**Background**

Contractors and growers with small, steep or wet fields need to spray where a tractor cannot go. They buy through farm machinery dealers and carry the machine in a pickup or van. We want a folding crop-spraying quadcopter that one person can set up, fill and fly. It is a middle-priced product: cost matters, but not before reliability in the field.

**Goals**

- Carry 10 litres (10 kg) of spray liquid, with a take-off mass of no more than 30 kg.
- Hover for at least 9 minutes with a full tank, with a fifth of the charge left.
- Give full thrust of at least 1.7 times the take-off weight.
- Spray at any total rate from 2 to 3.5 litres a minute, over a swath of at least 3 m with the nozzles 1.5 m above the crop.
- Fold to within 950 x 850 x 550 mm, batteries fitted. One person opens and locks it without tools.

**Constraints**

- Power comes from the packs that dealers already stock: six-cell lithium polymer, 22.2 V, 16 Ah, 15C, 195 x 75 x 63 mm, 1.95 kg, with 90 A XT90-S plugs.
- It stands on rough ground with at least 60 mm free under everything but its feet, and survives a level landing at three times its weight.
- It works at up to 40 °C in dust, spray and rain, and is hosed down after use.
- Electronics must be replaceable without taking the body apart.
- Volume is 400 a year.
- The maker is a small metalworking and assembly shop. It cannot make carbon-fibre parts, and the volume will not pay for large hard tooling.

The designer's answer:

**What 26 kg asks of four rotors**

I budget 16 kg dry with packs, so 26 kg at take-off. Each rotor then hovers at 26 x 9.81 / 4 = 64 N. I size it for 125 N at 3,800 rpm, which gives 500 / 255 = 1.96 times the weight. That 125 N, at the end of an arm, is the load case for arms, folds and body.

Propeller diameter settles the current. With 762 mm propellers I estimate 2.4 N m at 2,750 rpm in hover: 4 x 2.4 x 288 rad/s = 2.76 kW at the shafts, or about 3.25 kW from the packs at 85% efficiency. At 44.4 V that is 73 A. Hover power goes roughly with one over diameter, so 600 mm propellers would draw about 93 A, above the plugs' 90 A, and 80% of 16 Ah would last 8.3 minutes. Propellers of 900 mm would strike the receiver masts and leave only 42 mm between front and rear tips. At 762 mm, 180 mm remains between tips and about 28 mm to the mast leads.

**Two packs in series**

In parallel, two packs would send 146 A through the main leads in hover, and leads of the same size would heat four times as much. In series the leads carry 73 A. Each rotor has a direct-drive outer-rotor motor of 100 rpm per volt, so it turns at 4,440 rpm unloaded against the 3,800 needed, with no gearbox to seal. It is rated at 2.5 N m continuous and 6 N m peak. Thrust goes into a 6901 bearing, whose static rating of about 1.5 kN is far above 125 N.

**Folding flat, one arm inside the other**

The arm axes lie 326 mm above the ground and the front rotors 370 mm from their folds. Hanging down, the arms would hit the ground; standing up, they would reach at least 696 mm against the 550 allowed. So they swing level through 128 degrees: front arms back, rear arms forward. The front motors park inside the rear arms, so the rear arms must open first. On their stops, about 4 mm remains between a front motor mount and the rear tube, so the loose locking sleeve on a rear arm must be slid clear of that spot.

**A fold without slack**

Full thrust puts 125 x 0.370 = 46 N m on a front fold. A plain cross pin needs play, and 0.1 mm across the 42.5 mm collar becomes 0.9 mm at the rotor. Instead, the end faces of two 7075 halves are pulled together by a fluted 6061 sleeve on an M46 x 3 thread, six turns by hand. If the sleeve took all the bending at its thinnest section, behind the thread, it would see about 25 MPa. The tongue in its fork and a lug in a notch opposite take the twist. The 5 mm coiled pin, 15 mm to the inner side, is only the hinge, and its drag keeps a folded arm in place.

The arm is 35 x 32 mm 6061 tube. Where it leaves its fold half, 125 x 308 mm = 38.5 N m gives 30 MPa.

**Two thin plates instead of one thick one**

At a rear root the moment is 125 x (314 + 175) mm = 61 N m. A single 5 mm plate with a 50 mm ear would see about 290 MPa in bending. Two 2.5 mm plates with 40 mm between them take it as a couple of 61 / 0.0425 = 1.4 kN, or about 14 MPa at the screw holes. They are laser-cut 7075, and the space between them holds leads and electronics. Phenolic laminate walls close parts of its edge, routed with tabs that locate in both plates.

The stubs change from a 48 x 40 mm box between the plates to a round spigot and must stay hollow for cable and hose. Investment casting in A356 gives that shape without a large die; only the spigot is milled.

**Blades that fold themselves**

The blades swing on steel bushes and are thrown out on spin-up. I estimate a pull of 1.7 kN each at 3,800 rpm. The blades are moulded in glass-filled nylon over a 2.5 mm 7075 eye. The eye alone, with 3.5 mm beside each flank of its hole, would see 1,700 / 17.5 = 97 MPa.

**Tank, pump and spray**

The tank drops through the upper plate, with its sump between the plates' rails and its filler on top. It is rotationally moulded HDPE, 3 mm thick, which suits 400 a year; both necks are milled to size. Its bolts stand in slots because moulding shrinkage varies. The packs hang under the tail, against the pump and electronics in the nose.

A 5 litre a minute diaphragm pump feeds four 110-02 fan nozzles below the motors. Each 8 mm hose runs through its arm beside the cable, and both loop round the outer side of the fold. Four nozzles pass about 1.8 litres a minute at 0.1 MPa and 4 at 0.5 MPa. The fans stand square to the arms, so at 1.5 m the front pair covers about 1.0 + 4.3 x cos 52° = 3.6 m, before the rotors' wash.

**Standing on rough ground**

Two bent loops of 18 x 1.5 mm 6061 tube form both legs and skids. At three times the weight, a quarter share is 191 N. At a rear socket's mouth its lever is 227 mm: 43 N m, or 147 MPa in bending. With the load at the toe, 262 mm behind, 50 N m of twist brings that to about 207 MPa. The sockets screw through the lower plate into posts between the plates, so both plates share the moment.

**Current, faults and wiring**

The four speed controllers are limited to 50 A each. With pump and electronics a burst reaches 202 A. All rotors hang on one fuse in the link between the packs, so no flight load may open it. A 150 A fuse would run at 135%; I fit a slow 175 A, which runs at 115%, or 128% if a hot body costs it a tenth. The flight controller holds lasting current to the plugs' 90 A. The main leads run as a pair so that their fields largely cancel at the compasses.

**Making 400 a year**

Round fold, motor and mast pieces are turned, then milled where needed. Motor mounts are milled, brackets and cradles bent from sheet. The canopy is vacuum-formed ASA with 2 degrees of draft. Injection moulds are kept to blades, base covers, caps and vent plug. The tank caps' threads are too deep to strip off a core, so they are turned afterwards. Stators, magnet rings, controllers, pump, nozzles, fittings and connectors are bought.

**Assembly and service**

Stubs, pump, fuse, brackets and walls go onto the lower plate; the upper plate closes it. Landing gear, distribution board, tank and battery tray follow, then the front arms and the rear arms. The controller's shelf is the lid of a 102 x 123 mm hatch: with the masts, the canopy and six screws off, it lifts away, and the board comes out once unplugged and unscrewed. With the packs out, the fuse cover opens under the belly.

**Check against the brief**

Four matters below hold up release: switches on the locking sleeves, which the model that follows doesn't have; those sleeves' clamping force; the motors' torque and heat in a full-tank hover; and the match of arm cables and fuse.

- Liquid, 10 litres: estimated from the tank's shape; to be tested by filling.
- Take-off mass: by my estimate the pieces as drawn, with cables and hoses, add 1.5 kg to the 26 kg budget: 27.5 kg against 30, met. But that raises hover torque to about 2.54 N m against 2.5 rated, a miss. The motors need longer stators, at a cost in mass, or the structure must lose half a kilo; a full-tank hover at 40 °C must then show them cool enough.
- Hover: 0.8 x 16 Ah / 73 A = 10.5 minutes, or about 9.5 with the pump running and that extra 1.5 kg. Over the 9 asked, that is too little to rest on an estimated torque: a full-tank hover must be timed, and mass saved if it falls short.
- Thrust: 1.96 times the weight by calculation, or 1.85 with the extra mass, against 1.7, in bursts of at most 2 seconds; to be tested, since the packs' voltage sags at 200 A.
- Flow: the nozzles' 1.8 to 4 litres a minute span the 2 to 3.5 asked, but 3.5 takes 0.38 MPa at the tips; that, plus the line's losses, must be checked against the pump's curve.
- Swath: 3.6 m by geometry, against 3; to be tested in the wash, also at 2 litres a minute, where low pressure narrows the fans.
- Folded size: about 835 x 770 x 492 mm, against 950 x 850 x 550; met.
- Opening without tools: met; the sleeves turn by hand. Locking: probably a miss. A front fold's faces need at least 46 / 0.021 = 2.2 kN to stay shut at full thrust, and I estimate that a hand's 8 N m on the sleeve gives only about 1 kN, since friction at thread and lip takes most of it. Each sleeve needs a built-in lever for more torque, and the force must then be measured.
- Ground clearance: 68 mm under the tank's outlet elbow, against 60, but a full tank may bend the legs by some 7 mm: to be measured loaded, and the elbow raised if need be.
- Landing at three times the weight: with the extra mass, about 219 MPa against some 240 at yield. To be tested, with twist and uneven ground, and the tube thickened if it bends.
- Dust, rain, washing and 40 °C: to be tested. Seals at folds and hatch, potted speed controllers and drains in the base covers are provided, but the distribution board is only sheltered by the body, and wash water could short its live terminals. So the board is lacquered on both sides, but for its contacts, and once the main leads are screwed on, terminals, screws and lugs are brushed over with insulating rubber. That peels off for service and is then brushed on anew.
- Stocked packs and replaceable electronics: met; the tray takes two packs, and the speed controllers come out under their base covers.
- Cost: not costed.

Some weak spots remain. Losing one rotor or the fuse loses the craft, so the flight controller holds it to 8 m/s, under a ceiling and inside a fence, and stops the other three rotors within half a second of losing one. A fall of 20 m lasts 2.0 s, so the craft travels up to 8 x 2.5 = 20 m; I add half for wind. While it flies, nobody, the pilot included, may stand inside the fence, or within 30 m of it where the ceiling is up to 20 m above the lowest ground, or within 40 m where the ceiling is up to 40 m above it. Nothing senses a locking sleeve left undone, and the arm could fold in flight; that safeguard is missed. Each fold needs a switch that closes only once its sleeve is screwed home, and the rotors must not arm until all four are closed. Still to be worked out are how a sealed switch can feel the sleeve's last turn, when the rim at its end is barely 0.6 mm wide, and how the leads reach the flight controller. The switch cannot feel how tight the sleeve is, so that must still be checked by hand. A short at the end of the longest arm cable leaves the least margin between fuse and wire, and must be checked against the purchased fuse's curve; if the wire would overheat first, the arm cables need thicker cores, which bend less easily at the folds. Mast rods of 5 mm would ring near 60 Hz alone, but on the plate's ears I estimate 32 and 40 Hz, and hover slows from 46 to about 36 Hz as the tank empties, through the upper of the two. Stiffer masts could ring with the beat of the two blades, at 72 to 92 Hz. So the rods are 3.5 mm, a quarter as stiff: they ring near 29 Hz alone and at about 23 and 26 Hz on the ears, over a quarter under empty-tank hover. The rotors still pass those speeds as they spin up, so propeller balance matters, and a third of the knock that would bend a 5 mm rod for good now bends a mast.

design.py (build123d, millimetres) builds the pieces and their assembly, and ends with product, the parts list, where each made piece names the folder of its shop programs. Its other words: bodies: what moves as one, the first standing still; joins: how the copies of a body hold; joints: a tree, each at 0 in the pose drawn; stops: copies that meet at the end of a range; cables: drawn only; order: each copy with the way it comes from, and how far; show: about six seconds of the product at work; carries: the load of its use; yearly: how many are made in a year; spec: the ratings, loads, sizes and flows of such a product; drives: what moves each axis; tools: tool points with their payload; balances: it walks, flies, swims or balances. Part 1 of 4:

FILE: design.py
"""Folding crop-spraying quadcopter, 10 litres, parked with arms and blades folded. The nose points to +y."""
import functools
import math

from build123d import *


# ---- Fasteners: each screw in a metal thread is set with medium threadlocker; nuts have nylon inserts
CLEAR = {3: 3.4, 4: 4.5, 5: 5.5, 6: 6.6}
PITCH = {3: 0.5, 4: 0.7, 5: 0.8, 6: 1.0}
SINK_D = 6.72  # ISO 10642 M3
CLINCH_HOLE = 4.2  # M3 self-clinching nut


# ---- Body
PLATE_T, BODY_GAP, FLOOR_Z = 2.5, 40, 306
BELLY_Z = FLOOR_Z - PLATE_T
CEILING_Z = FLOOR_Z + BODY_GAP
DECK_Z = CEILING_Z + PLATE_T
ARM_Z = FLOOR_Z + BODY_GAP / 2
TAIL_Y, TAIL_HALF, RAIL_X, OPENING_HALF, OPENING_FRONT = -287, 104, 124, 82, 61
WALL_T, TAB_W, TAB_RELIEF, TAB_PLAY = 2, 19, 2.6, 0.3
TAB_LEAD_IN, SLOT_LEAD_IN = 0.8, 0.5  # the walls are bonded upright in the lower plate; these guide the upper one onto them
WALLS = {  # length, tab places, middle of the right-hand copy, heading
    "tail": (206, (-66, 0, 66), (0, TAIL_Y + 3.5), 0),
    "side": (172, (-60, 0, 60), (RAIL_X - 3.5, -70), 90),
    "corner": (46, (0,), (102.5, -258), 85.5),
    "front": (96, (-26, 26), (0, 244), 0),
}
SPACER_D, SPACER_THREAD, SPACER_CHAMFER = 6, 11, 0.3
PANEL_FACE = WALLS["tail"][2][1] - WALL_T / 2
SOCKET_X, SOCKET_Z, XT90_W, XT90_H = 47, 316.5, 21, 10.4  # XT90 plug face
XT90_PROUD, XT90_FLANGE, XT90_EARS = 4, (36, 14, 2.5), 15  # the flange lies behind the panel, with a spacer behind each ear
SOCKET_STOPS = [(SOCKET_X + side * XT90_EARS, PANEL_FACE + WALL_T + XT90_FLANGE[2] + TAB_PLAY + SPACER_D / 2) for side in (-1, 1)]
FREE_SPACERS, SHELF_SPACERS = [(110, 40), (115.5, -32), (115.5, -90), *SOCKET_STOPS], [(58, 216), (66, 108)]
HATCH, HATCH_Y, HATCH_R, SHELF = (102, 123), 149.5, 5, (162, 151)  # the controller's shelf is the lid of the hatch, through which the distribution board lifts out
SEAL_W, SEAL_T, SHELF_GAP, SHELF_END_SCREW, SHELF_GROMMET = 5, 3, 2, 71, (0, 102)  # its foam seal is squeezed by a third, down to six spacers
SHELF_Z = DECK_Z + SHELF_GAP + PLATE_T
GROMMET_AT, GROMMET_HOLE, LAMP_AT = (2, 331), 9, (23, 330)
FRONT_HOSE_X, REAR_HOSE_X, HOSE_SLOT = 56, 108, (13, 40)
LEAD_HOLE, NOSE_HOLE, LEAD_HOLE_D = (92, 198), (26, 230), 12

# ---- Stubs and folds
FOLD = 128
FRONT_FOLD, FRONT_SWEEP, FRONT_EAR, FRONT_FLARE, FRONT_REACH = (205, 173), 38, 114, 40, 370
REAR_FOLD, REAR_SWEEP, REAR_EAR, REAR_FLARE, REAR_REACH = (261, -327), -43, 175, 62, 314
ROOT_W, ROOT_L, ROOT_R = 48, 36, 5
BLOCK_W, BLOCK_H, BLOCK_L, BLOCK_WINDOW, BLOCK_THREAD = 41.4, 33.4, 34, (27, 23), 10
BOND_PLAY = 0.25  # on the diameter or width of a bonded seat
ROOT_SCREWS = [(8, -17), (8, 17), (28, -17), (28, 17)]  # in from the ear's edge, across
ROOT_MIDDLE = (18, 0)
TUBE_D, TUBE_BORE, STUB_BORE, SPIGOT_FILLET = 35, 32, 29.6, 1
HALF_D, HALF_L, HALF_SOCKET, COLLAR_D, COLLAR_L = 39, 62, TUBE_D + BOND_PLAY, 42.5, 15
FIXED_SEAT, MOVING_SEAT = 32, 17
THREAD_D, THREAD_P, THREAD_L, RELIEF_L, THREAD_CREST, NUT_RELIEF = 46, 3, 9.5, 4.5, 45.7, 46.5  # M46x3; the helix shows on the fixed half
GROOVE_TIP, GROOVE_ROOT, FLANK, LOCK_TURNS = 0.75, 42.54, 30, 6
PIN_OFFSET, PIN_D, PIN_L, KNUCKLE_R, TONGUE_W, FORK_GAP, FORK_W = 15, 5, 22, 5, 12, 12.2, 22
FORK_DEPTH = (COLLAR_D / 2 - PIN_OFFSET) / math.tan(math.radians(90 - FOLD / 2))  # the tongue meets this floor when folded
CHEEK_X, CHEEK_R, FLAT_DEPTH, WAY_D, WAY_OFFSET, WAY_PAST = 7, 3.2, 6, 27, -4.5, 0.5
PIN_SEAT, PIN_EYE, PIN_SPRUNG, PIN_BORE = PIN_D - 0.02, PIN_D + 0.02, PIN_D + 0.06, 2.6  # the coiled pin is a spring, 5.15 to 5.35 when free: it is fast in the fork, and drags in the tongue with about 1.5 N m
LUG_PLAY = 0.3  # opposite the pin, a lug as wide as the tongue enters a notch in the fixed half
RIVET_D, RIVET_HOLE, RIVET_HEAD, FIXED_RIVETS, MOVING_RIVETS = 3.2, 3.3, 6, (47,), (25, 52)
INNER_SIDE = (1,)
SLEEVE_D, SLEEVE_LIP, SLEEVE_PILOT, SLEEVE_BORE = 50, 3, 42.7, 39.4
SEAL_LAND, NUT_LEAD_IN = 46.9, 1.2  # the O-ring is squeezed by an eighth; it and the thread run in silicone grease
COLLAR_CONE, HALF_TAPER = (COLLAR_D - HALF_D) / 2, (1.2, 3)  # the loose sleeve rides up the moving half's end and collar, and its lip seats on the collar's cone
SLEEVE_MOUTH = COLLAR_L + THREAD_L + RELIEF_L
SLEEVE_L = SLEEVE_MOUTH + COLLAR_L + SLEEVE_LIP
FLUTES, FLUTE_D, FLUTE_DEPTH, FLUTE_L = 20, 8, 0.7, 42

# ---- Power unit: heights from the arm's axis, x outward along the arm
BASE_D, BASE_TOP, BASE_BOTTOM, BASE_ROOM_D, BASE_DECK = 89, 7, -18, 83, 4
CLAMP_FROM, CLAMP_TO, CLAMP_R, CLAMP_W, CLAMP_EAR, CLAMP_SPLIT = -82, -48, 21, 54, 8, 0.5
MOUNT_FILLET, CABLE_HOLE, CABLE_Z, COVER_THREAD = 5.3, 18, -6.5, 8  # the hole passes the cable's XT60 plug
CLAMP_RIVET_X = -66  # through cap and tube: it sets the rotor upright and keeps it so
CLAMP_SCREWS = [(x, y) for x in (-74, -58) for y in (-23.5, 23.5)]
COVER_PCD, COVER_WALL, COVER_DEPTH, COVER_FOOT_R, STALK_LEAN = 80, 2.2, 16, 28, 7
COVER_RIBS, COVER_RIB_T, COVER_RIB_DROP, COVER_BOSS_BORE = 8, 1.5, 2, 25  # they carry a knock on the stalk out to the rim
DRAIN_D, DRAIN_PCD = 4, 40  # one between each two ribs lets out the rain and wash water that come down the phase leads
CARRIER_PILOT, CARRIER_PCD, RING_T, PHASE_HOLE = 28, 35, 2, (-31, 0, 12)
BEARING_BORE, BEARING_D, BEARING_W, LOWER_BEARING_Z = 12, 24, 6, 4  # 6901
PRELOAD_GAP, SHAFT_SHORT = 0.8, 0.5  # the shaft screw clamps both inner rings and their spacer; the upper outer ring floats on a 45 N wave spring
STATOR_D, STATOR_BORE, STATOR_Z, STATOR_H, SLOTS, POLES = 81, 44, 14, 20, 36, 42
STATOR_TOP = STATOR_Z + STATOR_H
BELL_D, YOKE_BORE, BELL_BOTTOM, BELL_SEAM, BELL_TOP = 88, 85, 11, 39, 43
SKIRT_Z, SKIRT_BORE, YOKE_PRESS = STATOR_TOP + 0.5, 78, 0.06  # the magnet ring is pressed onto the cap's skirt, with retaining compound
SEAM_H, SEAM_DEPTH = 2, 0.8
FAN_WAYS, FAN_WAY_W, FAN_WAY_FROM, FAN_EYE_D, FAN_Z = 12, 10, 26.5, 40, 38  # vanes under the cap draw air in below the bell, up between the windings, and out through the seam
SHAFT_HEAD_D, SHAFT_HEAD_H, PILOT_D = 16, 2, 8
ESC_SCREWS = [(8, -30), (8, 30)]
HOSE_EXIT, HOSE_EXIT_L, HOSE_EXIT_W, GUIDE_RIM, GUIDE_H = -99, 28, 11, 2, 6  # the hose's guide under the tube also stops the loose sleeve

# ---- Propeller
BOLT_R, BLADE_L, BLADE_ROOT_D, BLADE_ROOT_T, WASHER_T, WAVE_GAP, BUSH_D = 40, 341, 22, 9, 0.5, 1.2, 10
HUB_FOOT, HUB_SEAT, HUB_BLOCK, TOP_PLATE_T = 5, 10, (54, 12), 3
HUB_H = HUB_SEAT + BLADE_ROOT_T + 2 * WASHER_T + WAVE_GAP  # the bolt is tight on the bush; a wave spring under the blade sets its friction
HUB_SCREWS = [(x, y) for x in (-11, 11) for y in (-12, 12)]
HUB_THREAD, PILOT_DEPTH, BLADE_SWING = 8, 4, 105
BLADE_ROWS = [  # from the bolt: station, leading edge, trailing edge, height of the middle, pitch angle, thickness, fullness
    (2, 9.8, -9.8, 4.5, 0, 7.2, 4), (14, 10.6, -10.6, 4.5, 1, 6.8, 3.6), (40, 17.5, -17, 3.9, 16, 4.3, 2.3), (70, 21, -25.5, 3.7, 21, 4.2, 2), (100, 22, -29, 4.5, 21, 4.2, 2),
    (145, 22, -28, 7.5, 18, 4.1, 2), (195, 20.5, -25, 11.5, 15, 3.8, 2), (270, 15.5, -18.5, 15.5, 11.5, 2.9, 2), (BLADE_L + 3, 8, -10, 17.5, 8.5, 1.8, 2)]
BLADE_SECTIONS, TIP_R, PAD_L, PAD_R, ROOT_DRAFT = 31, 8, 16, 4, 2  # the solid root is a flat pad: it bears 1.7 kN at 3,800 rpm
EYE_D, EYE_T, TANG_L, TANG_W = 17, 2.5, 26, 10
EYE_Z, TANG_KEYS, EYE_PIN = (BLADE_ROOT_T - EYE_T) / 2, ((14.5, 6), (21.5, 4.5)), (8.5, 2.5, 4)  # holes that the nylon fills; the place, tip and shoulder of the mould's locating pins

# ---- Nozzle stalk: depths below the base cover
STALK_D, STALK_BORE, STALK_END, FOOT_L, SPIGOT_END, STALK_SCREW_DEPTH, PORT_DEPTH = 18, 15, 125, 31, 57, 39, 47
STALK_L = STALK_END - FOOT_L
NOZZLE_L, NOZZLE_EAR, ELBOW_RISE, ELBOW_LEG = 40, (0, -14.5, 8), 45, 30
BEAD_Z, BEAD_W, BEAD_H = 9, 2, 0.5  # a bead in the nozzle's clamp lies in a groove of the tube, against the liquid's push
KEY_D, KEY_FLATS, FOOT_WASHER = 12, 9, (20, 5.3, 1.5)  # the foot's key aims the stalk, and keeps the screw's load off the nylon

# ---- Landing gear
LEG_D, LEG_WALL, LEG_BEND, SKID_X, LEG_Z, LEG_HOLE = 18, 1.5, 45, 321, 291, 4.2
FRONT_KNEE, FRONT_TOE, FRONT_SOCKET_X = (145, 165), 381, 97
REAR_KNEE, REAR_TOE, REAR_SOCKET_X = (125, -252), -514, 77
SOCKET_L, SOCKET_W, SOCKET_BORE = 34, 36, 18.25
SOCKET_H = 2 * (BELLY_Z - LEG_Z)
POST_L, POST_T, POST_XS, POST_YS = 30, 6, (-11, 11), (-13, 13)  # two posts over each socket share its moment between both plates
SOCKET_SCREWS = [(x, y) for x in POST_XS for y in POST_YS]

# ---- Tank
TANK_WALL, TANK_TAIL, TANK_FRONT, TANK_TOP_HALF, TANK_CHAMFER = 3, -282, 64, 79, 42
TANK_ROWS = [(-290, 108, 384, 413, 419), (-230, 113, 390, 428, 436), (-140, 120, 397, 438, 448), (-40, 127, 401, 443, 453), (70, 135, 404, 445, 454)]  # y, half width, shoulder, top edge, crown
SUMP_HALF, SUMP_Z = 80, 121
SUMP_SIDE = [(-61, SUMP_Z), (40, SUMP_Z), (58, 300), (58, 375), (-165, 375), (-165, 320), (-71, 311)]
HANDLE_PATH, HANDLE_SECTION, HANDLE_BLEND = [(-62, 425), (-100, 483), (-210, 474), (-238, 410)], (21, 20), 8
NECK_D, NECK_TOP, NECK_FOOT_D, NECK_FOOT_Z = 96, 479, 112, 455
NECK_PITCH, NECK_TURNS, RIDGE_H, RIDGE_TIP, RIDGE_START = 4, 2, 1.8, 1, 4  # the thread of both necks, whose crests are milled to size
RIDGE_GRIP, RIDGE_PLAY, RIDGE_FLANK, CAP_GROOVE, CAP_RELIEF, CAP_LEDGE = 1.5, 0.2, 15, 1.4, 6, 0.6  # too deep and steep to jump, or to strip off a core: it is turned in the moulded caps
OUTLET_Y, OUTLET_D, OUTLET_L, STRAINER_GRIP = -10, 36, 16, 0.5
INSERT_YS, INSERT_Z, INSERT_M, INSERT_D, INSERT_L = (-34, 18), 287, 5, 6, 10
TAIL_INSERT, DRIVER_HOLE = (22, -256), 12  # two more under the tail put the handle between the fixings
CAP_WALL, CAP_H, CAP_RIM, CAP_RIBS, GASKET_T, GASKET_GAP = 2.5, 25, 2, 20, 2, 1.7
VENT_AT, VENT_D, TETHER_AT, CAP_DIMPLE = (-29, 5), 8, (-10, -29), (6, 0.6)
BREATHER_D, VENT_BARB = 2, 0.6  # air follows the liquid through the plug

# ---- Canopy
CANOPY_WALL, CANOPY_Z, CANOPY_DRAFT, CANOPY_REAR, CANOPY_NOSE, CANOPY_GAP = 1.5, 308, 2, 18, 276, 2
CANOPY_PLAN = [(134, -10), (141.5, 108), (129.5, 177), (105, 222), (45, 282)]
CANOPY_PLAN_Z, CANOPY_SHOULDER, CANOPY_EDGE, CANOPY_CROWN = 290, 403, 440, 447
CANOPY_NOTCH = [(80, 300), (80, 350), (132, 350), (148, 338), (148, 300)]
SIDE_BRACKET_Y, NOSE_BRACKET_X = 42, 22
SHEET_T, SHEET_R = 2, 2
BRACKET_W, BRACKET_FOOT, BRACKET_H, BRACKET_HOLE = 20, 15, 21, 10

# ---- Masts, packs, pump and electronics
MAST_AT, MAST_D, MAST_FOOT_H, MAST_SOCKET, MAST_TOP, MAST_PCD, RECEIVER_D, RECEIVER_H = (119, 232), 3.5, 38, 18, 466, 21, 62, 15  # so thin, the masts ring below the rotors' speed in hover
MAST_HEAD_H, MAST_HEAD_SOCKET, MAST_SEAT_D = 12, 8, MAST_D + 0.1
MAST_FLAT, MAST_SCREW_Z = 0.75, 3  # head and receiver are bonded on in a jig that holds this flat, whose set screw then points the compass ahead
MAST_L = MAST_TOP - MAST_HEAD_H + MAST_HEAD_SOCKET - (FLOOR_Z + MAST_FOOT_H - MAST_SOCKET)
PACK, PACK_REAR, PACK_Z, PAD_T, TRAY_T = (75, 195, 63), -279, 204, 2, 3
PACK_Y, FILM_WINDOW = PACK_REAR + PACK[1] / 2, (50, 42, 18)  # the shrink film's opening at the end
TRAY_Z = PACK_Z - PAD_T - TRAY_T
CRADLE_HALF, CRADLE_W, CRADLE_FLANGE, CRADLE_YS = 80, 22, 16, (-98, -220)
CRADLE_SCREW_X, TRAY_SCREW_X = CRADLE_HALF + 11, 55
STRAP_W, STRAP_T, STRAP_Z, GIRTH_YS = 20, 1.5, 240, (-128, -190)
PACK_X, PACK_R = PACK[0] / 2 + STRAP_T + 0.1, 5
TANK_BRACKET, TANK_BRACKET_X, TANK_BRACKET_YS = (76, 18, 24), 12, (-26, 10)  # length, flange, leg
TANK_SLOT = 2  # the tank's screws stand in level slots, since its shrinkage varies
FUSE_Y, FUSE_HOLDER, FUSE_LUGS, FUSE_LUG_T, FUSE_STUDS = -195, (60, 24, 20), 35, 3, 15  # its cover opens under the belly
PUMP_Y, PUMP_Z, PUMP_FEET, MOUNT_H = 146, 258, [(x, y) for x in (-30, 30) for y in (-26, 26)], 10
BOARD, BOARD_Y, BOARD_T, PILLAR_H = (96, 70), 171, 2, 8
BOARD_HOLES = [(x, y) for x in (-42, 42) for y in (-8, 29)]
BOARD_Z, BOARD_R = FLOOR_Z + PILLAR_H, 4
MAIN_LEADS, SIGNAL_PORT, SMALL_PORTS, ARM_SIGNAL_Y = (11, 2), (0, -10), (12, 28), -19.5  # the paired ones by their right-hand place
TERMINAL, TERMINAL_PINS, TERMINAL_PITCH, TERMINAL_HOLE, LUG_T = (13, 13, 10), 5, 2.54, 1.45, 1.5  # M6 press-fit terminals for the main leads' ring lugs
ARM_SOCKET_XS, ARM_PINS_Y, XT60_W, XT60_H, XT60_PINS = (-33, -11, 11, 33), -27, 15.8, 8.2, 7.2  # XT60 plug face
XT60_REACH, XT60_NOSE, XT60_PLUG_L = 8, 7, 16  # from the board's pads to the socket's shoulder; its nose; the plug over it
TEE_X, TEE_Y, TEE_ARM, TEE_LUG, TEE_LUG_T, METER_Y, METER_L = 102, 226, 22, 10, 7, 298, 56
TEE_Z = BELLY_Z - BODY_GAP - TEE_LUG_T / 2  # the middle tee hangs on two spacers
HOSE_D, HOSE_BORE, HOSE_SEAT, ARM_CABLE_D, MAST_LEAD_D, MAST_TIES = 8, 5, 12, 8, 3, (374, 436)

BELOW, ABOVE = (Align.CENTER, Align.CENTER, Align.MAX), (Align.CENTER, Align.CENTER, Align.MIN)
CUT, SIDES = Mode.SUBTRACT, (-1, 1)


def heading(angle):
    return Vector(math.cos(math.radians(angle)), math.sin(math.radians(angle)), 0)


def paired(points):
    """Each point on the left, then on the right."""
    return [(side * x, y) for x, y in points for side in SIDES]


def closed(half):
    """A right half outline with its mirror image."""
    return [*half, *[(-x, y) for x, y in reversed(half)]]


def circle_of(diameter, count, start=45):
    return [tuple(heading(start + k * 360 / count) * diameter / 2)[:2] for k in range(count)]


def section(points):
    """The half section (radius, height) of a round piece."""
    return Face(Wire.make_polygon([(r, 0, z) for r, z in points]))


def turned(points):
    with BuildPart() as piece:
        revolve(section(points), Axis.Z)
    return piece.part


def ring(outside, bore, height):
    return turned([(bore / 2, 0), (outside / 2, 0), (outside / 2, height), (bore / 2, height)])


def blend(builder, radius):
    """Rounds the seam that the last feature made."""
    if radius:
        fillet(builder.edges(Select.NEW), radius)


class Arm:
    """The frames of one arm: side -1 is the left."""

    def __init__(self, name, side, front, ajar, spin, sleeve, hub, blades):
        self.name, self.side, self.front, self.folded, self.spin, self.sleeve_run = name, side, front, FOLD - ajar, spin, sleeve
        (x, y), sweep, self.ear, self.reach = (FRONT_FOLD, FRONT_SWEEP, FRONT_EAR, FRONT_REACH) if front else (REAR_FOLD, REAR_SWEEP, REAR_EAR, REAR_REACH)
        self.sense = -side if front else side  # the way it folds, seen from above
        out = sweep if side > 0 else 180 - sweep
        self.out, self.inner, self.along = heading(out), heading(out + 90 * self.sense), heading(out + self.folded * self.sense)
        self.face = Vector(side * x, y, ARM_Z)
        self.pin = self.face + self.inner * PIN_OFFSET
        across = heading(out + (90 + self.folded) * self.sense)
        self.mouth = self.pin - across * PIN_OFFSET
        self.centre = self.mouth + self.along * self.reach
        self.stub = Plane(self.face, x_dir=self.out).location
        self.fixed = Plane(self.face, x_dir=self.inner, z_dir=self.out).location
        self.moving = Plane(self.mouth, x_dir=across, z_dir=-self.along).location
        self.sleeve = Plane(self.mouth + self.along * (sleeve - SLEEVE_MOUTH), x_dir=across, z_dir=self.along).location
        self.motor = Plane(self.centre, x_dir=self.along).location
        self.stalk = self.motor * STALK_PLACE
        self.rotor = Location(self.centre, (0, 0, hub))
        self.bolts = [self.rotor * Pos(end * BOLT_R, 0, BELL_TOP + HUB_SEAT) for end in (1, -1)]
        self.blades = [Location(bolt.position + (0, 0, WAVE_GAP + WASHER_T), (0, 0, angle)) for bolt, angle in zip(self.bolts, blades)]
        self.spread = [(hub + flying - angle + 180) % 360 - 180 for flying, angle in zip((0, 180), blades)]

    def on_root(self, inward, across):
        return tuple((self.stub * Pos(-self.ear - inward, across)).position)[:2]


STALK_PLACE = Pos(0, 0, BASE_BOTTOM - COVER_DEPTH) * Rot(0, -STALK_LEAN, 0)
ARMS = [  # how far the arm stands off its stop; spin, 1 for anticlockwise; how far the sleeve is run back; the hub's and the blades' headings
    Arm("front left", -1, True, 0.9, -1, 116, -8, (90, 80)),
    Arm("front right", 1, True, 0, 1, 57, 7, (102, 93)),
    Arm("rear right", 1, False, 0, -1, 54, 2, (-93.5, -83.5)),
    Arm("rear left", -1, False, 1.3, 1, 180, -1, (-100, -90)),
]
LEG_SOCKETS = paired([(FRONT_SOCKET_X, FRONT_KNEE[1]), (REAR_SOCKET_X, REAR_KNEE[1])])
LEG_HOLES = [(x + u, y + v) for x, y in LEG_SOCKETS for u, v in SOCKET_SCREWS]
SPACERS = paired(FREE_SPACERS + SHELF_SPACERS)
ROOT_HOLES = [arm.on_root(*at) for arm in ARMS for at in ROOT_SCREWS]
ROOT_MIDDLES = [arm.on_root(*ROOT_MIDDLE) for arm in ARMS]
DECK_HOLES = LEG_HOLES + paired(FREE_SPACERS) + ROOT_MIDDLES
FUSE_HOLES, TEE_HOLES = paired([(FUSE_LUGS, FUSE_Y)]), paired([(TEE_LUG, TEE_Y + TEE_LUG)])
LEAD_HOLES, HOSE_SLOTS = [*paired([LEAD_HOLE]), NOSE_HOLE], paired([(FRONT_HOSE_X, 145), (REAR_HOSE_X, 2)])
MAST_HOLES = [(x + u, y + v) for x, y in paired([MAST_AT]) for u, v in circle_of(MAST_PCD, 4, 0)]
CRADLE_HOLES = paired([(CRADLE_SCREW_X, y) for y in CRADLE_YS])
TANK_BRACKET_HOLES = paired([(SUMP_HALF + TANK_BRACKET_X, y) for y in TANK_BRACKET_YS])
TAIL_INSERTS = paired([TAIL_INSERT])
SHELF_END_HOLES = [(0, HATCH_Y + end * SHELF_END_SCREW) for end in SIDES]
SHELF_HOLES = paired(SHELF_SPACERS) + SHELF_END_HOLES
TRAY_HOLES = paired([(TRAY_SCREW_X, y) for y in CRADLE_YS])
PUMP_HOLES = [(x, PUMP_Y + y) for x, y in PUMP_FEET]
PILLARS = [(x, BOARD_Y + y) for x, y in BOARD_HOLES]


def wall_places(name):
    _, _, (x, y), angle = WALLS[name]
    return [Location((side * x, y), (0, 0, angle if side > 0 else 180 - angle)) for side in (SIDES if x else (1,))]


TAB_SLOTS = [place * Pos(tab, 0) for name, wall in WALLS.items() for place in wall_places(name) for tab in wall[1]]


def canopy_seat(point, outward):
    """Where a bracket stands on the lower plate: its x points out through the canopy's inner face."""
    lean = math.tan(math.radians(CANOPY_DRAFT)) * (FLOOR_Z - CANOPY_PLAN_Z) + CANOPY_WALL
    return Plane(Vector(*point, FLOOR_Z) - outward * lean, x_dir=outward).location


_flank = (Vector(CANOPY_PLAN[1]) - Vector(CANOPY_PLAN[0])).normalized()
_side = Vector(CANOPY_PLAN[0]) + _flank * (SIDE_BRACKET_Y - CANOPY_PLAN[0][1])
BRACKETS = [*[canopy_seat((side * _side.X, _side.Y), Vector(side * _flank.Y, -_flank.X, 0)) for side in SIDES],
            *[canopy_seat((side * NOSE_BRACKET_X, CANOPY_NOSE), Vector(0, 1, 0)) for side in SIDES]]
BRACKET_HOLES = [tuple((place * Pos(-BRACKET_HOLE, 0)).position)[:2] for place in BRACKETS]
LOWER_HOLES = SPACERS + LEG_HOLES + ROOT_HOLES + ROOT_MIDDLES + MAST_HOLES + TANK_BRACKET_HOLES + PUMP_HOLES + PILLARS + BRACKET_HOLES + FUSE_HOLES + TEE_HOLES
SUNK_HOLES = DECK_HOLES + ROOT_HOLES


# ---------------------------------------------------------------- body
def plate_sketch(upper):
    front, rear = ARMS[1], ARMS[2]
    ear = ROOT_W / 2 + 1
    tail = [(TAIL_HALF, TAIL_Y), (108, -235), rear.on_root(0, -ear), rear.on_root(0, ear), (RAIL_X, -151)]
    flank = [(RAIL_X, 18), (116, 28), (116, 58)] if upper else [(RAIL_X, 14), (131, 24), (131, 56)]
    nose = [(116, 140), (116, 182), (98, 208), (48, 251)] if upper else [(120, 140), (120, 186), (112, 202), (142, 232), (117, 259), (91, 233), (42, 270)]
    opening_rear = SUMP_SIDE[-2][0] - 3 if upper else -80
    with BuildSketch() as plate:
        Polygon(*closed([*tail, *flank, front.on_root(0, -ear), front.on_root(0, ear), *nose]), align=None)
        fillet(plate.vertices(), 3)
        with Locations((0, (OPENING_FRONT + opening_rear) / 2)):
            RectangleRounded(2 * OPENING_HALF, OPENING_FRONT - opening_rear, 6, mode=CUT)
        with Locations(*TAB_SLOTS):
            RectangleRounded(TAB_W + TAB_PLAY, WALL_T + TAB_PLAY, 0.3, mode=CUT)
        with Locations(*LEAD_HOLES):
            Circle(LEAD_HOLE_D / 2, mode=CUT)
        if upper:
            with Locations((0, HATCH_Y)):
                RectangleRounded(*HATCH, HATCH_R, mode=CUT)
            with Locations((0, -210)):
                RectangleRounded(96, 64, 10, mode=CUT)
            with Locations(*TAIL_INSERTS):
                SlotCenterToCenter(2 * TANK_SLOT, CLEAR[INSERT_M], rotation=90, mode=CUT)
        else:
            with Locations(*HOSE_SLOTS):
                SlotOverall(*HOSE_SLOT[::-1], rotation=90, mode=CUT)
            with Locations((0, -133)):
                RectangleRounded(124, 70, 10, mode=CUT)
            with Locations((0, FUSE_Y)):
                RectangleRounded(FUSE_HOLDER[0] + 1, FUSE_HOLDER[1] + 1, 3, mode=CUT)
            with Locations(*TAIL_INSERTS):
                Circle(DRIVER_HOLE / 2, mode=CUT)
    return plate.sketch


def make_lower_plate():
    with BuildPart() as plate:
        extrude(plate_sketch(False), PLATE_T)
        with Locations(*LOWER_HOLES):
            Hole(CLEAR[3] / 2)
        with Locations(*CRADLE_HOLES):
            Hole(CLINCH_HOLE / 2)
    return plate.part


def make_upper_plate():
    with BuildPart() as plate:
        extrude(plate_sketch(True), PLATE_T)
        with Locations(*paired(SHELF_SPACERS)):
            Hole(CLEAR[3] / 2)
        with Locations(*SHELF_END_HOLES):
            Hole(3 / 2)
        with Locations(*[(x, y, PLATE_T) for x, y in SUNK_HOLES]):
            CounterSinkHole(CLEAR[3] / 2, SINK_D / 2, counter_sink_angle=90)
        with BuildSketch():
            with Locations(*TAB_SLOTS):
                SlotCenterToCenter(TAB_W - WALL_T, WALL_T + TAB_PLAY + 2 * SLOT_LEAD_IN)
        extrude(amount=2 * SLOT_LEAD_IN, taper=45, mode=CUT)
    return plate.part


def make_controller_shelf():
    with BuildPart() as shelf:
        with BuildSketch():
            RectangleRounded(*SHELF, 6)
        extrude(amount=PLATE_T)
        with Locations(*[(x, y - HATCH_Y) for x, y in SHELF_HOLES]):
            Hole(CLEAR[3] / 2)
        with Locations((SHELF_GROMMET[0], SHELF_GROMMET[1] - HATCH_Y)):
            Hole(LEAD_HOLE_D / 2)
    return shelf.part


def make_hatch_seal():
    with BuildPart() as seal:
        with BuildSketch():
            RectangleRounded(HATCH[0] + 2 * SEAL_W, HATCH[1] + 2 * SEAL_W, HATCH_R + SEAL_W)
            RectangleRounded(*HATCH, HATCH_R, mode=CUT)
        extrude(amount=SEAL_T)
    return seal.part


def keyed_face(width, height, play=0.0):
    """The face of an XT plug: square at its plus pole, on -x, and bevelled at its minus pole."""
    w, h, bevel = width / 2 + play, height / 2 + play, height / 3.5
    return Face(Wire.make_polygon([(-w, -h), (w - bevel, -h), (w, bevel - h), (w, h - bevel), (w - bevel, h), (-w, h)]))


def wall_sketch(name):
    """A wall, flat: y = 0 is the arms' height."""
    length, tabs, _, _ = WALLS[name]
    with BuildSketch() as wall:
        Rectangle(length, BODY_GAP)
        with Locations(*[(tab, 0) for tab in tabs]):
            Rectangle(TAB_W, BODY_GAP + 2 * PLATE_T)
        chamfer([corner for corner in wall.vertices() if abs(corner.Y) > BODY_GAP / 2 + 1], TAB_LEAD_IN)
        with Locations(*[(tab + end * (TAB_W + TAB_RELIEF) / 2, edge * BODY_GAP / 2) for tab in tabs for end in SIDES for edge in SIDES]):
            Circle(TAB_RELIEF / 2, mode=CUT)
    return wall.sketch


def make_tail_panel():
    with BuildPart() as panel:
        extrude(wall_sketch("tail"), WALL_T)
        with BuildSketch() as windows:
            for side in SIDES:
                with Locations(Location((side * SOCKET_X, SOCKET_Z - ARM_Z), 90 + 90 * side)):
                    add(keyed_face(XT90_W, XT90_H, 0.1))
            fillet(windows.vertices(), 1.1)
            with Locations((GROMMET_AT[0], GROMMET_AT[1] - ARM_Z)):
                Circle(GROMMET_HOLE / 2)
        extrude(amount=WALL_T, mode=CUT)
    return panel.part


def plain_wall(name):
    with BuildPart() as wall:
        extrude(wall_sketch(name), WALL_T)
    return wall.part


def make_side_wall():
    return plain_wall("side")


def make_corner_wall():
    return plain_wall("corner")


def make_front_wall():
    return plain_wall("front")


def make_spacer():
    with BuildPart() as spacer:
        Cylinder(SPACER_D / 2, BODY_GAP, align=ABOVE)
        chamfer(spacer.edges().filter_by(GeomType.CIRCLE), SPACER_CHAMFER)
        with Locations((0, 0, 0), Location((0, 0, BODY_GAP), (180, 0, 0))):
            Cylinder(3 / 2, SPACER_THREAD, align=ABOVE, mode=CUT)
    return spacer.part


def make_leg_post():
    with BuildPart() as post:
        Box(POST_L, POST_T, BODY_GAP)
        with Locations(*[(x, 0, end * (BODY_GAP - SPACER_THREAD) / 2) for x in POST_XS for end in SIDES]):
            Cylinder(3 / 2, SPACER_THREAD, mode=CUT)
    return post.part


def liner(outline, depth, wall):
    """A rubber liner for an opening, outline(0): its flange lies on z = 0, and a lip snaps behind the far face."""
    rim = 1.2
    layers = [(Pos(0, 0, top) * outline(grow), bottom - top, mode) for grow, top, bottom, mode in (
        (1.5, rim, 0, Mode.ADD), (0, 0, -depth, Mode.ADD), (0.5, -depth, -depth - rim, Mode.ADD), (-wall, rim, -depth - rim, CUT))]
    with BuildPart() as piece:
        for shape, amount, mode in layers:
            extrude(shape, amount, mode=mode)
    return piece.part


def make_lead_grommet():
    return liner(lambda grow: Circle(LEAD_HOLE_D / 2 + grow), PLATE_T, 2)


def make_hose_grommet():
    return liner(lambda grow: SlotOverall(HOSE_SLOT[1] + 2 * grow, HOSE_SLOT[0] + 2 * grow, rotation=90), PLATE_T, 1.2)


def make_root_sleeve():
    return liner(lambda grow: RectangleRounded(BLOCK_WINDOW[0] + 2 * grow, BLOCK_WINDOW[1] + 2 * grow, 5 + grow), BLOCK_L, 1.2)


def stub_section(x, width, height, radius, draft=0.0):
    """A rounded box across x, or all but a circle; its flanks lean in from the parting by draft."""
    w, h, r = width / 2, height / 2, min(radius, min(width, height) / 2 - 0.05)
    lean = (h - r) * math.tan(math.radians(draft))
    edges = []
    for sy in SIDES:
        for sz in SIDES:
            spot = lambda y, z: (x, sy * y, sz * z)
            edges += [Edge.make_line(spot(w, 0), spot(w - lean, h - r)),
                      Edge.make_three_point_arc(spot(w - lean, h - r), spot(w - lean - r + r / 2 ** 0.5, h - r + r / 2 ** 0.5), spot(w - lean - r, h))]
    edges += [Edge.make_line((x, lean + r - w, sz * h), (x, w - lean - r, sz * h)) for sz in SIDES]
    return Face(Wire(edges))


def flared(ear, flare, inset):
    """Sections from the root to where the stub is round."""
    sections = []
    for share, blend in ((0, 1), (0.2, 0.86), (0.4, 0.56), (0.6, 0.27), (0.8, 0.07), (1, 0)):
        width, height = HALF_D + (ROOT_W - HALF_D) * blend, HALF_D + (BODY_GAP - HALF_D) * blend
        sections.append(stub_section(-ear + flare * share, width - 2 * inset, height - 2 * inset, HALF_D / 2 + (ROOT_R - HALF_D / 2) * blend - inset, 1))
    return sections


@functools.cache
def stub_outside(ear, flare, stock=0.0):
    """With stock on the spigot, it is the casting."""
    with BuildPart() as stub:
        sections = flared(ear, flare, 0)
        loft(sections)
        extrude(sections[0], ROOT_L, dir=(-1, 0, 0))
        extrude(sections[-1], ear - flare - HALF_L, dir=(1, 0, 0))
        with Locations(Plane.YZ.offset(-HALF_L)):
            Cylinder(TUBE_D / 2 + stock, HALF_L - FIXED_SEAT, align=ABOVE)
        fillet(stub.edges().filter_by_position(Axis.X, -HALF_L - 0.1, 0.1 - HALF_L).filter_by(GeomType.CIRCLE).sort_by(SortBy.RADIUS)[0], SPIGOT_FILLET)
    return stub.part


@functools.cache
def stub_inside(ear, flare, past=0.0):
    """The core: it draws out toward the root."""
    taper = 2 * math.tan(math.radians(0.55))
    seat_w, seat_h, bore = BLOCK_W + BOND_PLAY, BLOCK_H + BOND_PLAY, STUB_BORE
    grow = lambda length: length * taper
    round_at = -ear + flare
    with BuildPart() as core:
        wide = bore + grow(-FIXED_SEAT - round_at)
        loft([stub_section(-ear - ROOT_L - past, seat_w + grow(ROOT_L + past), seat_h + grow(ROOT_L + past), 2), stub_section(-ear, seat_w, seat_h, 2),
              stub_section(-ear + flare / 2, (seat_w + wide) / 2 - 0.6, (seat_h + wide) / 2, 12), stub_section(round_at, wide, wide, wide),
              stub_section(-FIXED_SEAT + past, bore - grow(past), bore - grow(past), bore)], ruled=True)
    return core.part


def stub(ear, flare):
    with BuildPart() as piece:
        add(stub_outside(ear, flare))
        add(stub_inside(ear, flare, 1), mode=CUT)
        with Locations(*[(-ear - inward, across) for inward, across in (*ROOT_SCREWS, ROOT_MIDDLE)]):
            Cylinder(CLEAR[3] / 2, 2 * BODY_GAP, mode=CUT)
        with Locations(*[(-at, 0) for at in FIXED_RIVETS]):
            Cylinder(RIVET_HOLE / 2, 2 * TUBE_D, rotation=(90, 0, 0), mode=CUT)
    return piece.part


def make_front_stub():
    return stub(FRONT_EAR, FRONT_FLARE)


def make_rear_stub():
    return stub(REAR_EAR, REAR_FLARE)


def block_profile():
    with BuildSketch() as profile:
        RectangleRounded(BLOCK_W, BLOCK_H, 2.2)
        RectangleRounded(*BLOCK_WINDOW, 5, mode=CUT)
    return profile.sketch


def make_root_block():
    """x = 0 lies under the ear's edge."""
    with BuildPart() as block:
        extrude(Plane.YZ * block_profile(), BLOCK_L, dir=(-1, 0, 0))
        with Locations(*[(-inward, across, side * (BLOCK_H - BLOCK_THREAD) / 2) for inward, across in ROOT_SCREWS for side in SIDES]):
            Cylinder(3 / 2, BLOCK_THREAD, mode=CUT)
        with Locations((-ROOT_MIDDLE[0], 0)):
            Hole(3 / 2)
    return block.part


# ---------------------------------------------------------------- folds: z = 0 is the face that seats, the pin lies toward +x
FIXED_OUTSIDE = [(COLLAR_D / 2, KNUCKLE_R), (COLLAR_D / 2, -COLLAR_L), (THREAD_CREST / 2, -COLLAR_L - 1), (THREAD_CREST / 2, -COLLAR_L - THREAD_L),
                 (COLLAR_D / 2, -COLLAR_L - THREAD_L), (COLLAR_D / 2, -SLEEVE_MOUTH), (THREAD_D / 2, -SLEEVE_MOUTH), (THREAD_D / 2, -SLEEVE_MOUTH - 1.5),
                 (HALF_D / 2, -SLEEVE_MOUTH - 2.5), (HALF_D / 2, -HALF_L)]
MOVING_OUTSIDE = [(COLLAR_D / 2, KNUCKLE_R), (COLLAR_D / 2, COLLAR_CONE - COLLAR_L), (HALF_D / 2, -COLLAR_L), (HALF_D / 2, HALF_TAPER[1] - HALF_L), (HALF_D / 2 - HALF_TAPER[0], -HALF_L)]
MALE_GROOVE_Z = -SLEEVE_MOUTH  # the groove's middle on +x, in the fixed half
SLEEVE_OUTSIDE = [(SLEEVE_D / 2 - 0.4, 0), (SLEEVE_D / 2, 0.4), (SLEEVE_D / 2, SLEEVE_L - 4), (SLEEVE_D / 2 - 3, SLEEVE_L)]
NUT_FROM, NUT_TO = RELIEF_L + 0.5, RELIEF_L + THREAD_L
SLEEVE_SEAT = [(bore / 2, SLEEVE_L - SLEEVE_LIP - (bore - HALF_D) / 2) for bore in (SLEEVE_BORE, SLEEVE_PILOT)]
SLEEVE_NUT = [(SLEEVE_PILOT / 2, NUT_TO + RELIEF_L), (NUT_RELIEF / 2, NUT_TO + RELIEF_L), (NUT_RELIEF / 2, NUT_TO), (THREAD_D / 2, NUT_TO), (THREAD_D / 2, NUT_FROM)]
SLEEVE_LAND = [(SEAL_LAND / 2, NUT_FROM), (SEAL_LAND / 2, 1.5), (SEAL_LAND / 2 + 0.6, 0)]
SLEEVE_INSIDE = [(SLEEVE_BORE / 2, SLEEVE_L), *SLEEVE_SEAT, *SLEEVE_NUT, *SLEEVE_LAND]


def half_socket(seat, lead_in):
    return [(HALF_SOCKET / 2 + lead_in, -HALF_L), (HALF_SOCKET / 2, lead_in - HALF_L), (HALF_SOCKET / 2, -seat), (0, -seat), (0, KNUCKLE_R)]


FIXED_SOCKET, MOVING_SOCKET = half_socket(FIXED_SEAT, SPIGOT_FILLET), half_socket(MOVING_SEAT, 0.3)


def thread_turn(tip, foot, width, flank, pitch):
    """One turn of a trapezoid that widens from the radius of its tip to that of its foot, from z = 0 on +x."""
    mouth = width / 2 + abs(foot - tip) * math.tan(math.radians(flank))
    trapezoid = section([(tip, -width / 2), (foot, -mouth), (foot, mouth), (tip, width / 2)])
    return Solid.sweep(trapezoid, Wire([Edge.make_helix(pitch, pitch, tip)]), is_frenet=True)


def above_the_face(width, lug=False):
    """What the mill takes off above z = 0, to leave a round knuckle of that width, and a lug opposite."""
    with BuildPart() as waste:
        Box(60, 60, 2 * KNUCKLE_R, align=ABOVE)
        with Locations((PIN_OFFSET, 0)):
            Cylinder(KNUCKLE_R, width, rotation=(90, 0, 0), mode=CUT)
        if lug:
            with Locations((-COLLAR_D / 2, 0)):
                Box(COLLAR_D / 2, width, 4 * KNUCKLE_R, mode=CUT)
    return waste.part


def rivet_seats(stations, sides=SIDES):
    return [Location((side * HALF_D / 2, 0, -at), (0, side * 90, 0)) for at in stations for side in sides]


def cheek(width, side):
    """The room beside a knuckle, seen from the face."""
    with BuildSketch() as room:
        with Locations((CHEEK_X + COLLAR_D / 2, side * (width + COLLAR_D) / 2)):
            RectangleRounded(COLLAR_D, COLLAR_D, CHEEK_R)
    return room.sketch


def make_fixed_half():
    with BuildPart() as half:
        revolve(section(FIXED_OUTSIDE + FIXED_SOCKET), Axis.Z)
        with BuildPart(mode=CUT):
            groove = thread_turn(GROOVE_ROOT / 2, THREAD_CREST / 2 + 0.1, GROOVE_TIP, FLANK, THREAD_P)
            with Locations(*[(0, 0, MALE_GROOVE_Z + k * THREAD_P) for k in range(1, 5)]):
                add(groove)
        add(above_the_face(FORK_W), mode=CUT)
        with Locations((WAY_OFFSET, 0)):
            Hole(WAY_D / 2, FIXED_SEAT + WAY_PAST)
        with BuildSketch(Plane.XY.offset(-FORK_DEPTH)):
            with Locations((PIN_OFFSET, 0)):
                Rectangle(2 * PIN_OFFSET, FORK_GAP)
        extrude(amount=30, mode=CUT)
        with Locations((-COLLAR_D / 2, 0)):
            Box(COLLAR_D / 2, FORK_GAP, 2 * (KNUCKLE_R + LUG_PLAY), mode=CUT)
        for side in SIDES:
            extrude(Pos(0, 0, -FLAT_DEPTH) * cheek(FORK_W, side), 30, mode=CUT)
        with Locations((PIN_OFFSET, 0)):
            Cylinder(PIN_SEAT / 2, FORK_W, rotation=(90, 0, 0), mode=CUT)
        with Locations(*rivet_seats(FIXED_RIVETS, INNER_SIDE)):
            CounterSinkHole(RIVET_HOLE / 2, RIVET_HEAD / 2, 5, 120)
    return half.part


def make_moving_half():
    with BuildPart() as half:
        revolve(section(MOVING_OUTSIDE + MOVING_SOCKET), Axis.Z)
        add(above_the_face(TONGUE_W, lug=True), mode=CUT)
        with Locations((WAY_OFFSET, 0)):
            Hole(WAY_D / 2, MOVING_SEAT + WAY_PAST)
        for side in SIDES:
            extrude(Pos(0, 0, -FORK_DEPTH) * cheek(TONGUE_W, side), 30, mode=CUT)
        with Locations((PIN_OFFSET, 0)):
            Cylinder(PIN_EYE / 2, FORK_W, rotation=(90, 0, 0), mode=CUT)
        with Locations(*rivet_seats(MOVING_RIVETS)):
            CounterSinkHole(RIVET_HOLE / 2, RIVET_HEAD / 2, 5, 120)
    return half.part


FLUTE_PCD = SLEEVE_D + FLUTE_D - 2 * FLUTE_DEPTH


def make_lock_sleeve():
    with BuildPart() as sleeve:
        revolve(section(SLEEVE_OUTSIDE + SLEEVE_INSIDE), Axis.Z)
        with BuildSketch(Plane.XY.offset(SLEEVE_L)):
            with PolarLocations(FLUTE_PCD / 2, FLUTES):
                Circle(FLUTE_D / 2)
        extrude(amount=-FLUTE_L, mode=CUT)
    return sleeve.part


def hose_exit(grow=0.0):
    with BuildSketch() as slot:
        SlotOverall(HOSE_EXIT_L + 2 * grow, HOSE_EXIT_W + 2 * grow)
    return slot.sketch


def arm_tube(reach):
    """x = 0 is the fold's face, z is up."""
    with BuildPart() as tube:
        with BuildSketch(Plane.YZ.offset(MOVING_SEAT)):
            Circle(TUBE_D / 2)
            Circle(TUBE_BORE / 2, mode=CUT)
        extrude(amount=reach + CLAMP_TO - MOVING_SEAT)
        with Locations(*[(at, 0) for at in MOVING_RIVETS]):
            Cylinder(RIVET_HOLE / 2, 2 * TUBE_D, rotation=(90, 0, 0), mode=CUT)
        extrude(Pos(reach + HOSE_EXIT, 0) * hose_exit(), -TUBE_D, mode=CUT)
        with Locations((reach + CLAMP_RIVET_X, 0)):
            Cylinder(RIVET_HOLE / 2, TUBE_D, align=ABOVE, mode=CUT)
    return tube.part

def make_hose_guide():
    """A collared grommet as it lies in the tube's slot; x is the tube's axis."""
    with BuildPart() as guide:
        for grow, inside, outside in ((GUIDE_RIM, TUBE_D, 2 * TUBE_D), (0, TUBE_BORE, TUBE_D), (0.5, TUBE_BORE - 2.4, TUBE_BORE)):
            with BuildPart():
                extrude(hose_exit(grow), -TUBE_D / 2 - GUIDE_H)
                Cylinder(outside / 2, 2 * HOSE_EXIT_L, rotation=(0, 90, 0), mode=Mode.INTERSECT)
                Cylinder(inside / 2, 2 * HOSE_EXIT_L, rotation=(0, 90, 0), mode=CUT)
        extrude(hose_exit(-1.2), -TUBE_D, mode=CUT)
    return guide.part


def make_front_arm_tube():
    return arm_tube(FRONT_REACH)


def make_rear_arm_tube():
    return arm_tube(REAR_REACH)


# ---------------------------------------------------------------- power unit
def mount_plan(ears):
    with BuildSketch() as plan:
        Circle(BASE_D / 2)
        with Locations((CLAMP_FROM / 2, 0)):
            Rectangle(-CLAMP_FROM, 2 * CLAMP_R)
        if ears:
            with Locations(((CLAMP_FROM + CLAMP_TO) / 2, 0)):
                Rectangle(CLAMP_TO - CLAMP_FROM, CLAMP_W)
        fillet([v for v in plan.vertices() if v.X > CLAMP_FROM + 1 and abs(abs(v.Y) - CLAMP_R) < 0.01], MOUNT_FILLET)
    return plan.sketch


def mount_room():
    with BuildSketch() as room:
        Circle(BASE_ROOM_D / 2)
        with Locations(*circle_of(COVER_PCD, 4)):
            Circle(4.2, mode=CUT)
        fillet([v for v in room.vertices() if abs(v.Y) > 1], MOUNT_FILLET)
    return room.sketch


def clamp_profile(ear):
    """Half a tube clamp, open toward -y."""
    with BuildSketch() as profile:
        Circle(CLAMP_R)
        Rectangle(CLAMP_W, 2 * (ear + CLAMP_SPLIT))
        Circle(TUBE_D / 2, mode=CUT)
        split(bisect_by=Plane.XZ.offset(-CLAMP_SPLIT), keep=Keep.BOTTOM)
    return profile.sketch


def make_motor_mount():
    with BuildPart() as mount:
        extrude(Pos(0, 0, -CLAMP_R) * mount_plan(False), BASE_TOP + CLAMP_R)
        extrude(Pos(0, 0, -CLAMP_SPLIT) * mount_plan(True), -CLAMP_EAR)
        with Locations((CLAMP_TO, 0, BASE_BOTTOM)):
            Box(2 * BASE_D, 2 * BASE_D, CLAMP_R, align=(Align.MIN, Align.CENTER, Align.MAX), mode=CUT)
        with Locations((CLAMP_TO, 0, -CLAMP_SPLIT)):
            Box(BASE_D, BASE_D, CLAMP_R, align=(Align.MAX, Align.CENTER, Align.MIN), mode=CUT)
        with Locations(Plane.YZ.offset(CLAMP_TO)):
            Cylinder(TUBE_D / 2, BASE_D, align=BELOW, mode=CUT)
        extrude(Pos(0, 0, BASE_BOTTOM) * mount_room(), BASE_TOP - BASE_DECK - BASE_BOTTOM, mode=CUT)
        with Locations((CLAMP_TO, 0, CABLE_Z)):
            Cylinder(CABLE_HOLE / 2, 30, rotation=(0, 90, 0), mode=CUT)
        Cylinder(CARRIER_PILOT / 2, 2 * BASE_TOP, mode=CUT)
        with Locations(*circle_of(CARRIER_PCD, 4)):
            Cylinder(CLEAR[4] / 2, 2 * BASE_TOP, mode=CUT)
        with Locations(PHASE_HOLE[:2]):
            Cylinder(PHASE_HOLE[2] / 2, 2 * BASE_TOP, mode=CUT)
        with Locations(*ESC_SCREWS):
            Cylinder(3 / 2, 2 * BASE_TOP, mode=CUT)
        with Locations(*CLAMP_SCREWS):
            Cylinder(3 / 2, 2 * (CLAMP_SPLIT + CLAMP_EAR), mode=CUT)
        with Locations(*[(x, y, BASE_BOTTOM) for x, y in circle_of(COVER_PCD, 4)]):
            Cylinder(3 / 2, COVER_THREAD, align=ABOVE, mode=CUT)
    return mount.part


def make_cable_bush():
    """Seals the arm's cable in the mount; z = 0 lies on the wall."""
    r, bore = CABLE_HOLE / 2 + 0.05, ARM_CABLE_D / 2
    return turned([(bore, -1.5), (r + 0.4, -1.5), (r + 0.4, 0), (r, 0), (r, 6), (r - 1, 7), (bore, 7)])


CAP_EAR, CAP_TO = 6, CLAMP_TO - 0.5


def make_clamp_cap():
    with BuildPart() as cap:
        extrude(Plane.YZ.offset(CLAMP_FROM) * clamp_profile(CAP_EAR), CAP_TO - CLAMP_FROM, dir=(1, 0, 0))
        with Locations(*CLAMP_SCREWS):
            Cylinder(CLEAR[3] / 2, 2 * CLAMP_R, mode=CUT)
        with Locations((CLAMP_RIVET_X, 0)):
            Hole(RIVET_HOLE / 2)
    return cap.part


CARRIER_OUTSIDE = [(CARRIER_PILOT / 2 - 0.4, LOWER_BEARING_Z), (CARRIER_PILOT / 2 - 0.02, LOWER_BEARING_Z + 0.4), (CARRIER_PILOT / 2 - 0.02, BASE_TOP), (BASE_D / 2, BASE_TOP),
                   (BASE_D / 2, BASE_TOP + RING_T), (STATOR_BORE / 2 + 2, BASE_TOP + RING_T), (STATOR_BORE / 2 + 2, STATOR_Z), (STATOR_BORE / 2 - 0.02, STATOR_Z),
                   (STATOR_BORE / 2 - 0.02, STATOR_TOP - 0.5), (STATOR_BORE / 2 - 0.5, STATOR_TOP)]
SEAT_R, FLOAT_R = BEARING_D / 2 - 0.005, BEARING_D / 2 + 0.008  # M6 for the lower 6901, which takes the thrust; H7 for the upper
SLIP_R, JOURNAL_R, HUB_FIT_R = BEARING_BORE / 2 - 0.005, BEARING_BORE / 2 + 0.004, BEARING_BORE / 2 + 0.02  # g5 in the lower one, k5 in the upper
UPPER_BEARING_Z = STATOR_TOP - BEARING_W
PRELOAD_Z = UPPER_BEARING_Z - PRELOAD_GAP
CARRIER_INSIDE = [(FLOAT_R + 0.5, STATOR_TOP), (FLOAT_R, STATOR_TOP - 0.5), (FLOAT_R, PRELOAD_Z), (10.5, PRELOAD_Z),
                  (10.5, LOWER_BEARING_Z + BEARING_W), (SEAT_R, LOWER_BEARING_Z + BEARING_W), (SEAT_R, LOWER_BEARING_Z + 0.3), (SEAT_R + 0.3, LOWER_BEARING_Z)]
CARRIER_THREAD = 10


def make_stator_carrier():
    with BuildPart() as carrier:
        revolve(section(CARRIER_OUTSIDE + CARRIER_INSIDE), Axis.Z)
        with Locations(*[(x, y, BASE_TOP) for x, y in circle_of(CARRIER_PCD, 4)]):
            Cylinder(4 / 2, CARRIER_THREAD, align=ABOVE, mode=CUT)
        with Locations(PHASE_HOLE[:2]):
            Hole(PHASE_HOLE[2] / 2)
    return carrier.part


SKIRT_R, FAN_ROOF = (YOKE_BORE + YOKE_PRESS) / 2, BELL_SEAM + SEAM_H
BELL_UNDERSIDE = [(7.75, STATOR_TOP), (7.75, SKIRT_Z), (SKIRT_R - 0.3, SKIRT_Z), (SKIRT_R, SKIRT_Z + 0.5), (SKIRT_R, BELL_SEAM),
                  (BELL_D / 2 - SEAM_DEPTH, BELL_SEAM), (BELL_D / 2 - SEAM_DEPTH, FAN_ROOF), (BELL_D / 2, FAN_ROOF)]
BELL_CROWN = [(BELL_D / 2, FAN_ROOF + 0.8), (BELL_D / 2 - 4, BELL_TOP)]
BELL_BORE = [(SHAFT_HEAD_D / 2 + 0.1, BELL_TOP), (SHAFT_HEAD_D / 2 + 0.1, BELL_TOP - SHAFT_HEAD_H), (BEARING_BORE / 2 + 0.4, BELL_TOP - SHAFT_HEAD_H),
             (BEARING_BORE / 2, BELL_TOP - SHAFT_HEAD_H - 0.4), (BEARING_BORE / 2, STATOR_TOP)]


def make_bell_cap():
    with BuildPart() as cap:
        revolve(section(BELL_UNDERSIDE + BELL_CROWN + BELL_BORE), Axis.Z)
        with BuildSketch(Plane.XY.offset(FAN_Z)):
            Circle(SKIRT_BORE / 2)
            Circle(FAN_EYE_D / 2, mode=CUT)
        extrude(amount=STATOR_TOP - FAN_Z, mode=CUT)
        with BuildSketch(Plane.XY.offset(FAN_ROOF)):
            with PolarLocations(FAN_WAY_FROM + BELL_D / 4, FAN_WAYS):
                SlotCenterToCenter(BELL_D / 2, FAN_WAY_W)
        extrude(amount=STATOR_TOP - FAN_ROOF, mode=CUT)
        with Locations(*HUB_SCREWS):
            Hole(3 / 2)
    return cap.part


SHAFT_END = LOWER_BEARING_Z + SHAFT_SHORT
SHAFT_OUTSIDE = [(BEARING_BORE / 2 - 0.4, SHAFT_END), (SLIP_R, SHAFT_END + 0.6), (SLIP_R, UPPER_BEARING_Z - 0.5), (JOURNAL_R, UPPER_BEARING_Z), (JOURNAL_R, STATOR_TOP), (HUB_FIT_R, STATOR_TOP + 0.5),
                 (HUB_FIT_R, BELL_TOP - SHAFT_HEAD_H), (SHAFT_HEAD_D / 2, BELL_TOP - SHAFT_HEAD_H), (SHAFT_HEAD_D / 2, BELL_TOP),
                 (PILOT_D / 2 - 0.02, BELL_TOP), (PILOT_D / 2 - 0.02, BELL_TOP + 2.6), (PILOT_D / 2 - 0.4, BELL_TOP + 3)]
SHAFT_THREAD = 11


def make_motor_shaft():
    return turned(SHAFT_OUTSIDE + [(0, BELL_TOP + 3), (0, SHAFT_END + SHAFT_THREAD), (5 / 2, SHAFT_END + SHAFT_THREAD), (5 / 2, SHAFT_END)])


BEARING_SPACER = (15, BEARING_BORE + 0.1, UPPER_BEARING_Z - LOWER_BEARING_Z - BEARING_W)  # outside, bore, length


def make_bearing_spacer():
    return ring(*BEARING_SPACER)


@functools.cache
def cover_form(inset):
    """The dish under the mount, or the room inside it."""
    top, low = BASE_BOTTOM + bool(inset), BASE_BOTTOM - COVER_DEPTH - 5
    slope = (BASE_D / 2 - COVER_FOOT_R) / (COVER_DEPTH - 3)
    rim, foot = BASE_D / 2 - 1.5 * inset, COVER_FOOT_R - 5 * slope - 1.6 * inset
    with BuildPart() as dish:
        revolve(section([(0, top), (rim, top), (rim - 0.1, BASE_BOTTOM - 3), (foot, low), (0, low)]), Axis.Z)
        split(bisect_by=Plane(STALK_PLACE).offset(inset))
        with Locations(*[(x, y, BASE_BOTTOM - COVER_WALL + 2 * inset) for x, y in circle_of(COVER_PCD + 1, 4)]):
            Cone(4.5 + inset, 4.1 + inset, COVER_DEPTH + 4, align=BELOW, mode=CUT)
    return dish.part


def cover_rib(spread):
    """It runs along +x from the origin, and widens downward for its draft."""
    half = COVER_RIB_T / 2
    with BuildPart() as rib:
        with BuildSketch(Plane.YZ):
            Polygon((-half - spread, -COVER_DEPTH), (half + spread, -COVER_DEPTH), (half, 0), (-half, 0), align=None)
        extrude(amount=BASE_D / 2)
    return rib.part


def stalk_key(round_play=0.0, flat_play=0.0):
    with BuildSketch() as key:
        Circle(KEY_D / 2 + round_play)
        Rectangle(2 * KEY_D, KEY_FLATS + 2 * flat_play, mode=Mode.INTERSECT)
    return key.sketch


def make_base_cover():
    with BuildPart() as cover:
        add(cover_form(0))
        add(cover_form(COVER_WALL), mode=CUT)
        with BuildPart():
            top, r, spread = BASE_BOTTOM - COVER_RIB_DROP, COVER_BOSS_BORE / 2, 0.2
            revolve(section([(r, top), (r + COVER_RIB_T, top), (r + COVER_RIB_T + spread, top - COVER_DEPTH), (r - spread, top - COVER_DEPTH)]), Axis.Z)
            with Locations((0, 0, top)):
                with PolarLocations(r + COVER_RIB_T / 2, COVER_RIBS, 180 / COVER_RIBS):
                    add(cover_rib(spread))
            add(cover_form(COVER_WALL / 2), mode=Mode.INTERSECT)
        with Locations(*circle_of(COVER_PCD, 4)):
            Hole(CLEAR[3] / 2, 50)
        with PolarLocations(DRAIN_PCD / 2, COVER_RIBS):
            Hole(DRAIN_D / 2, 50)
        extrude(stalk_key(0.4, 0.1), -50, mode=CUT)
    return cover.part
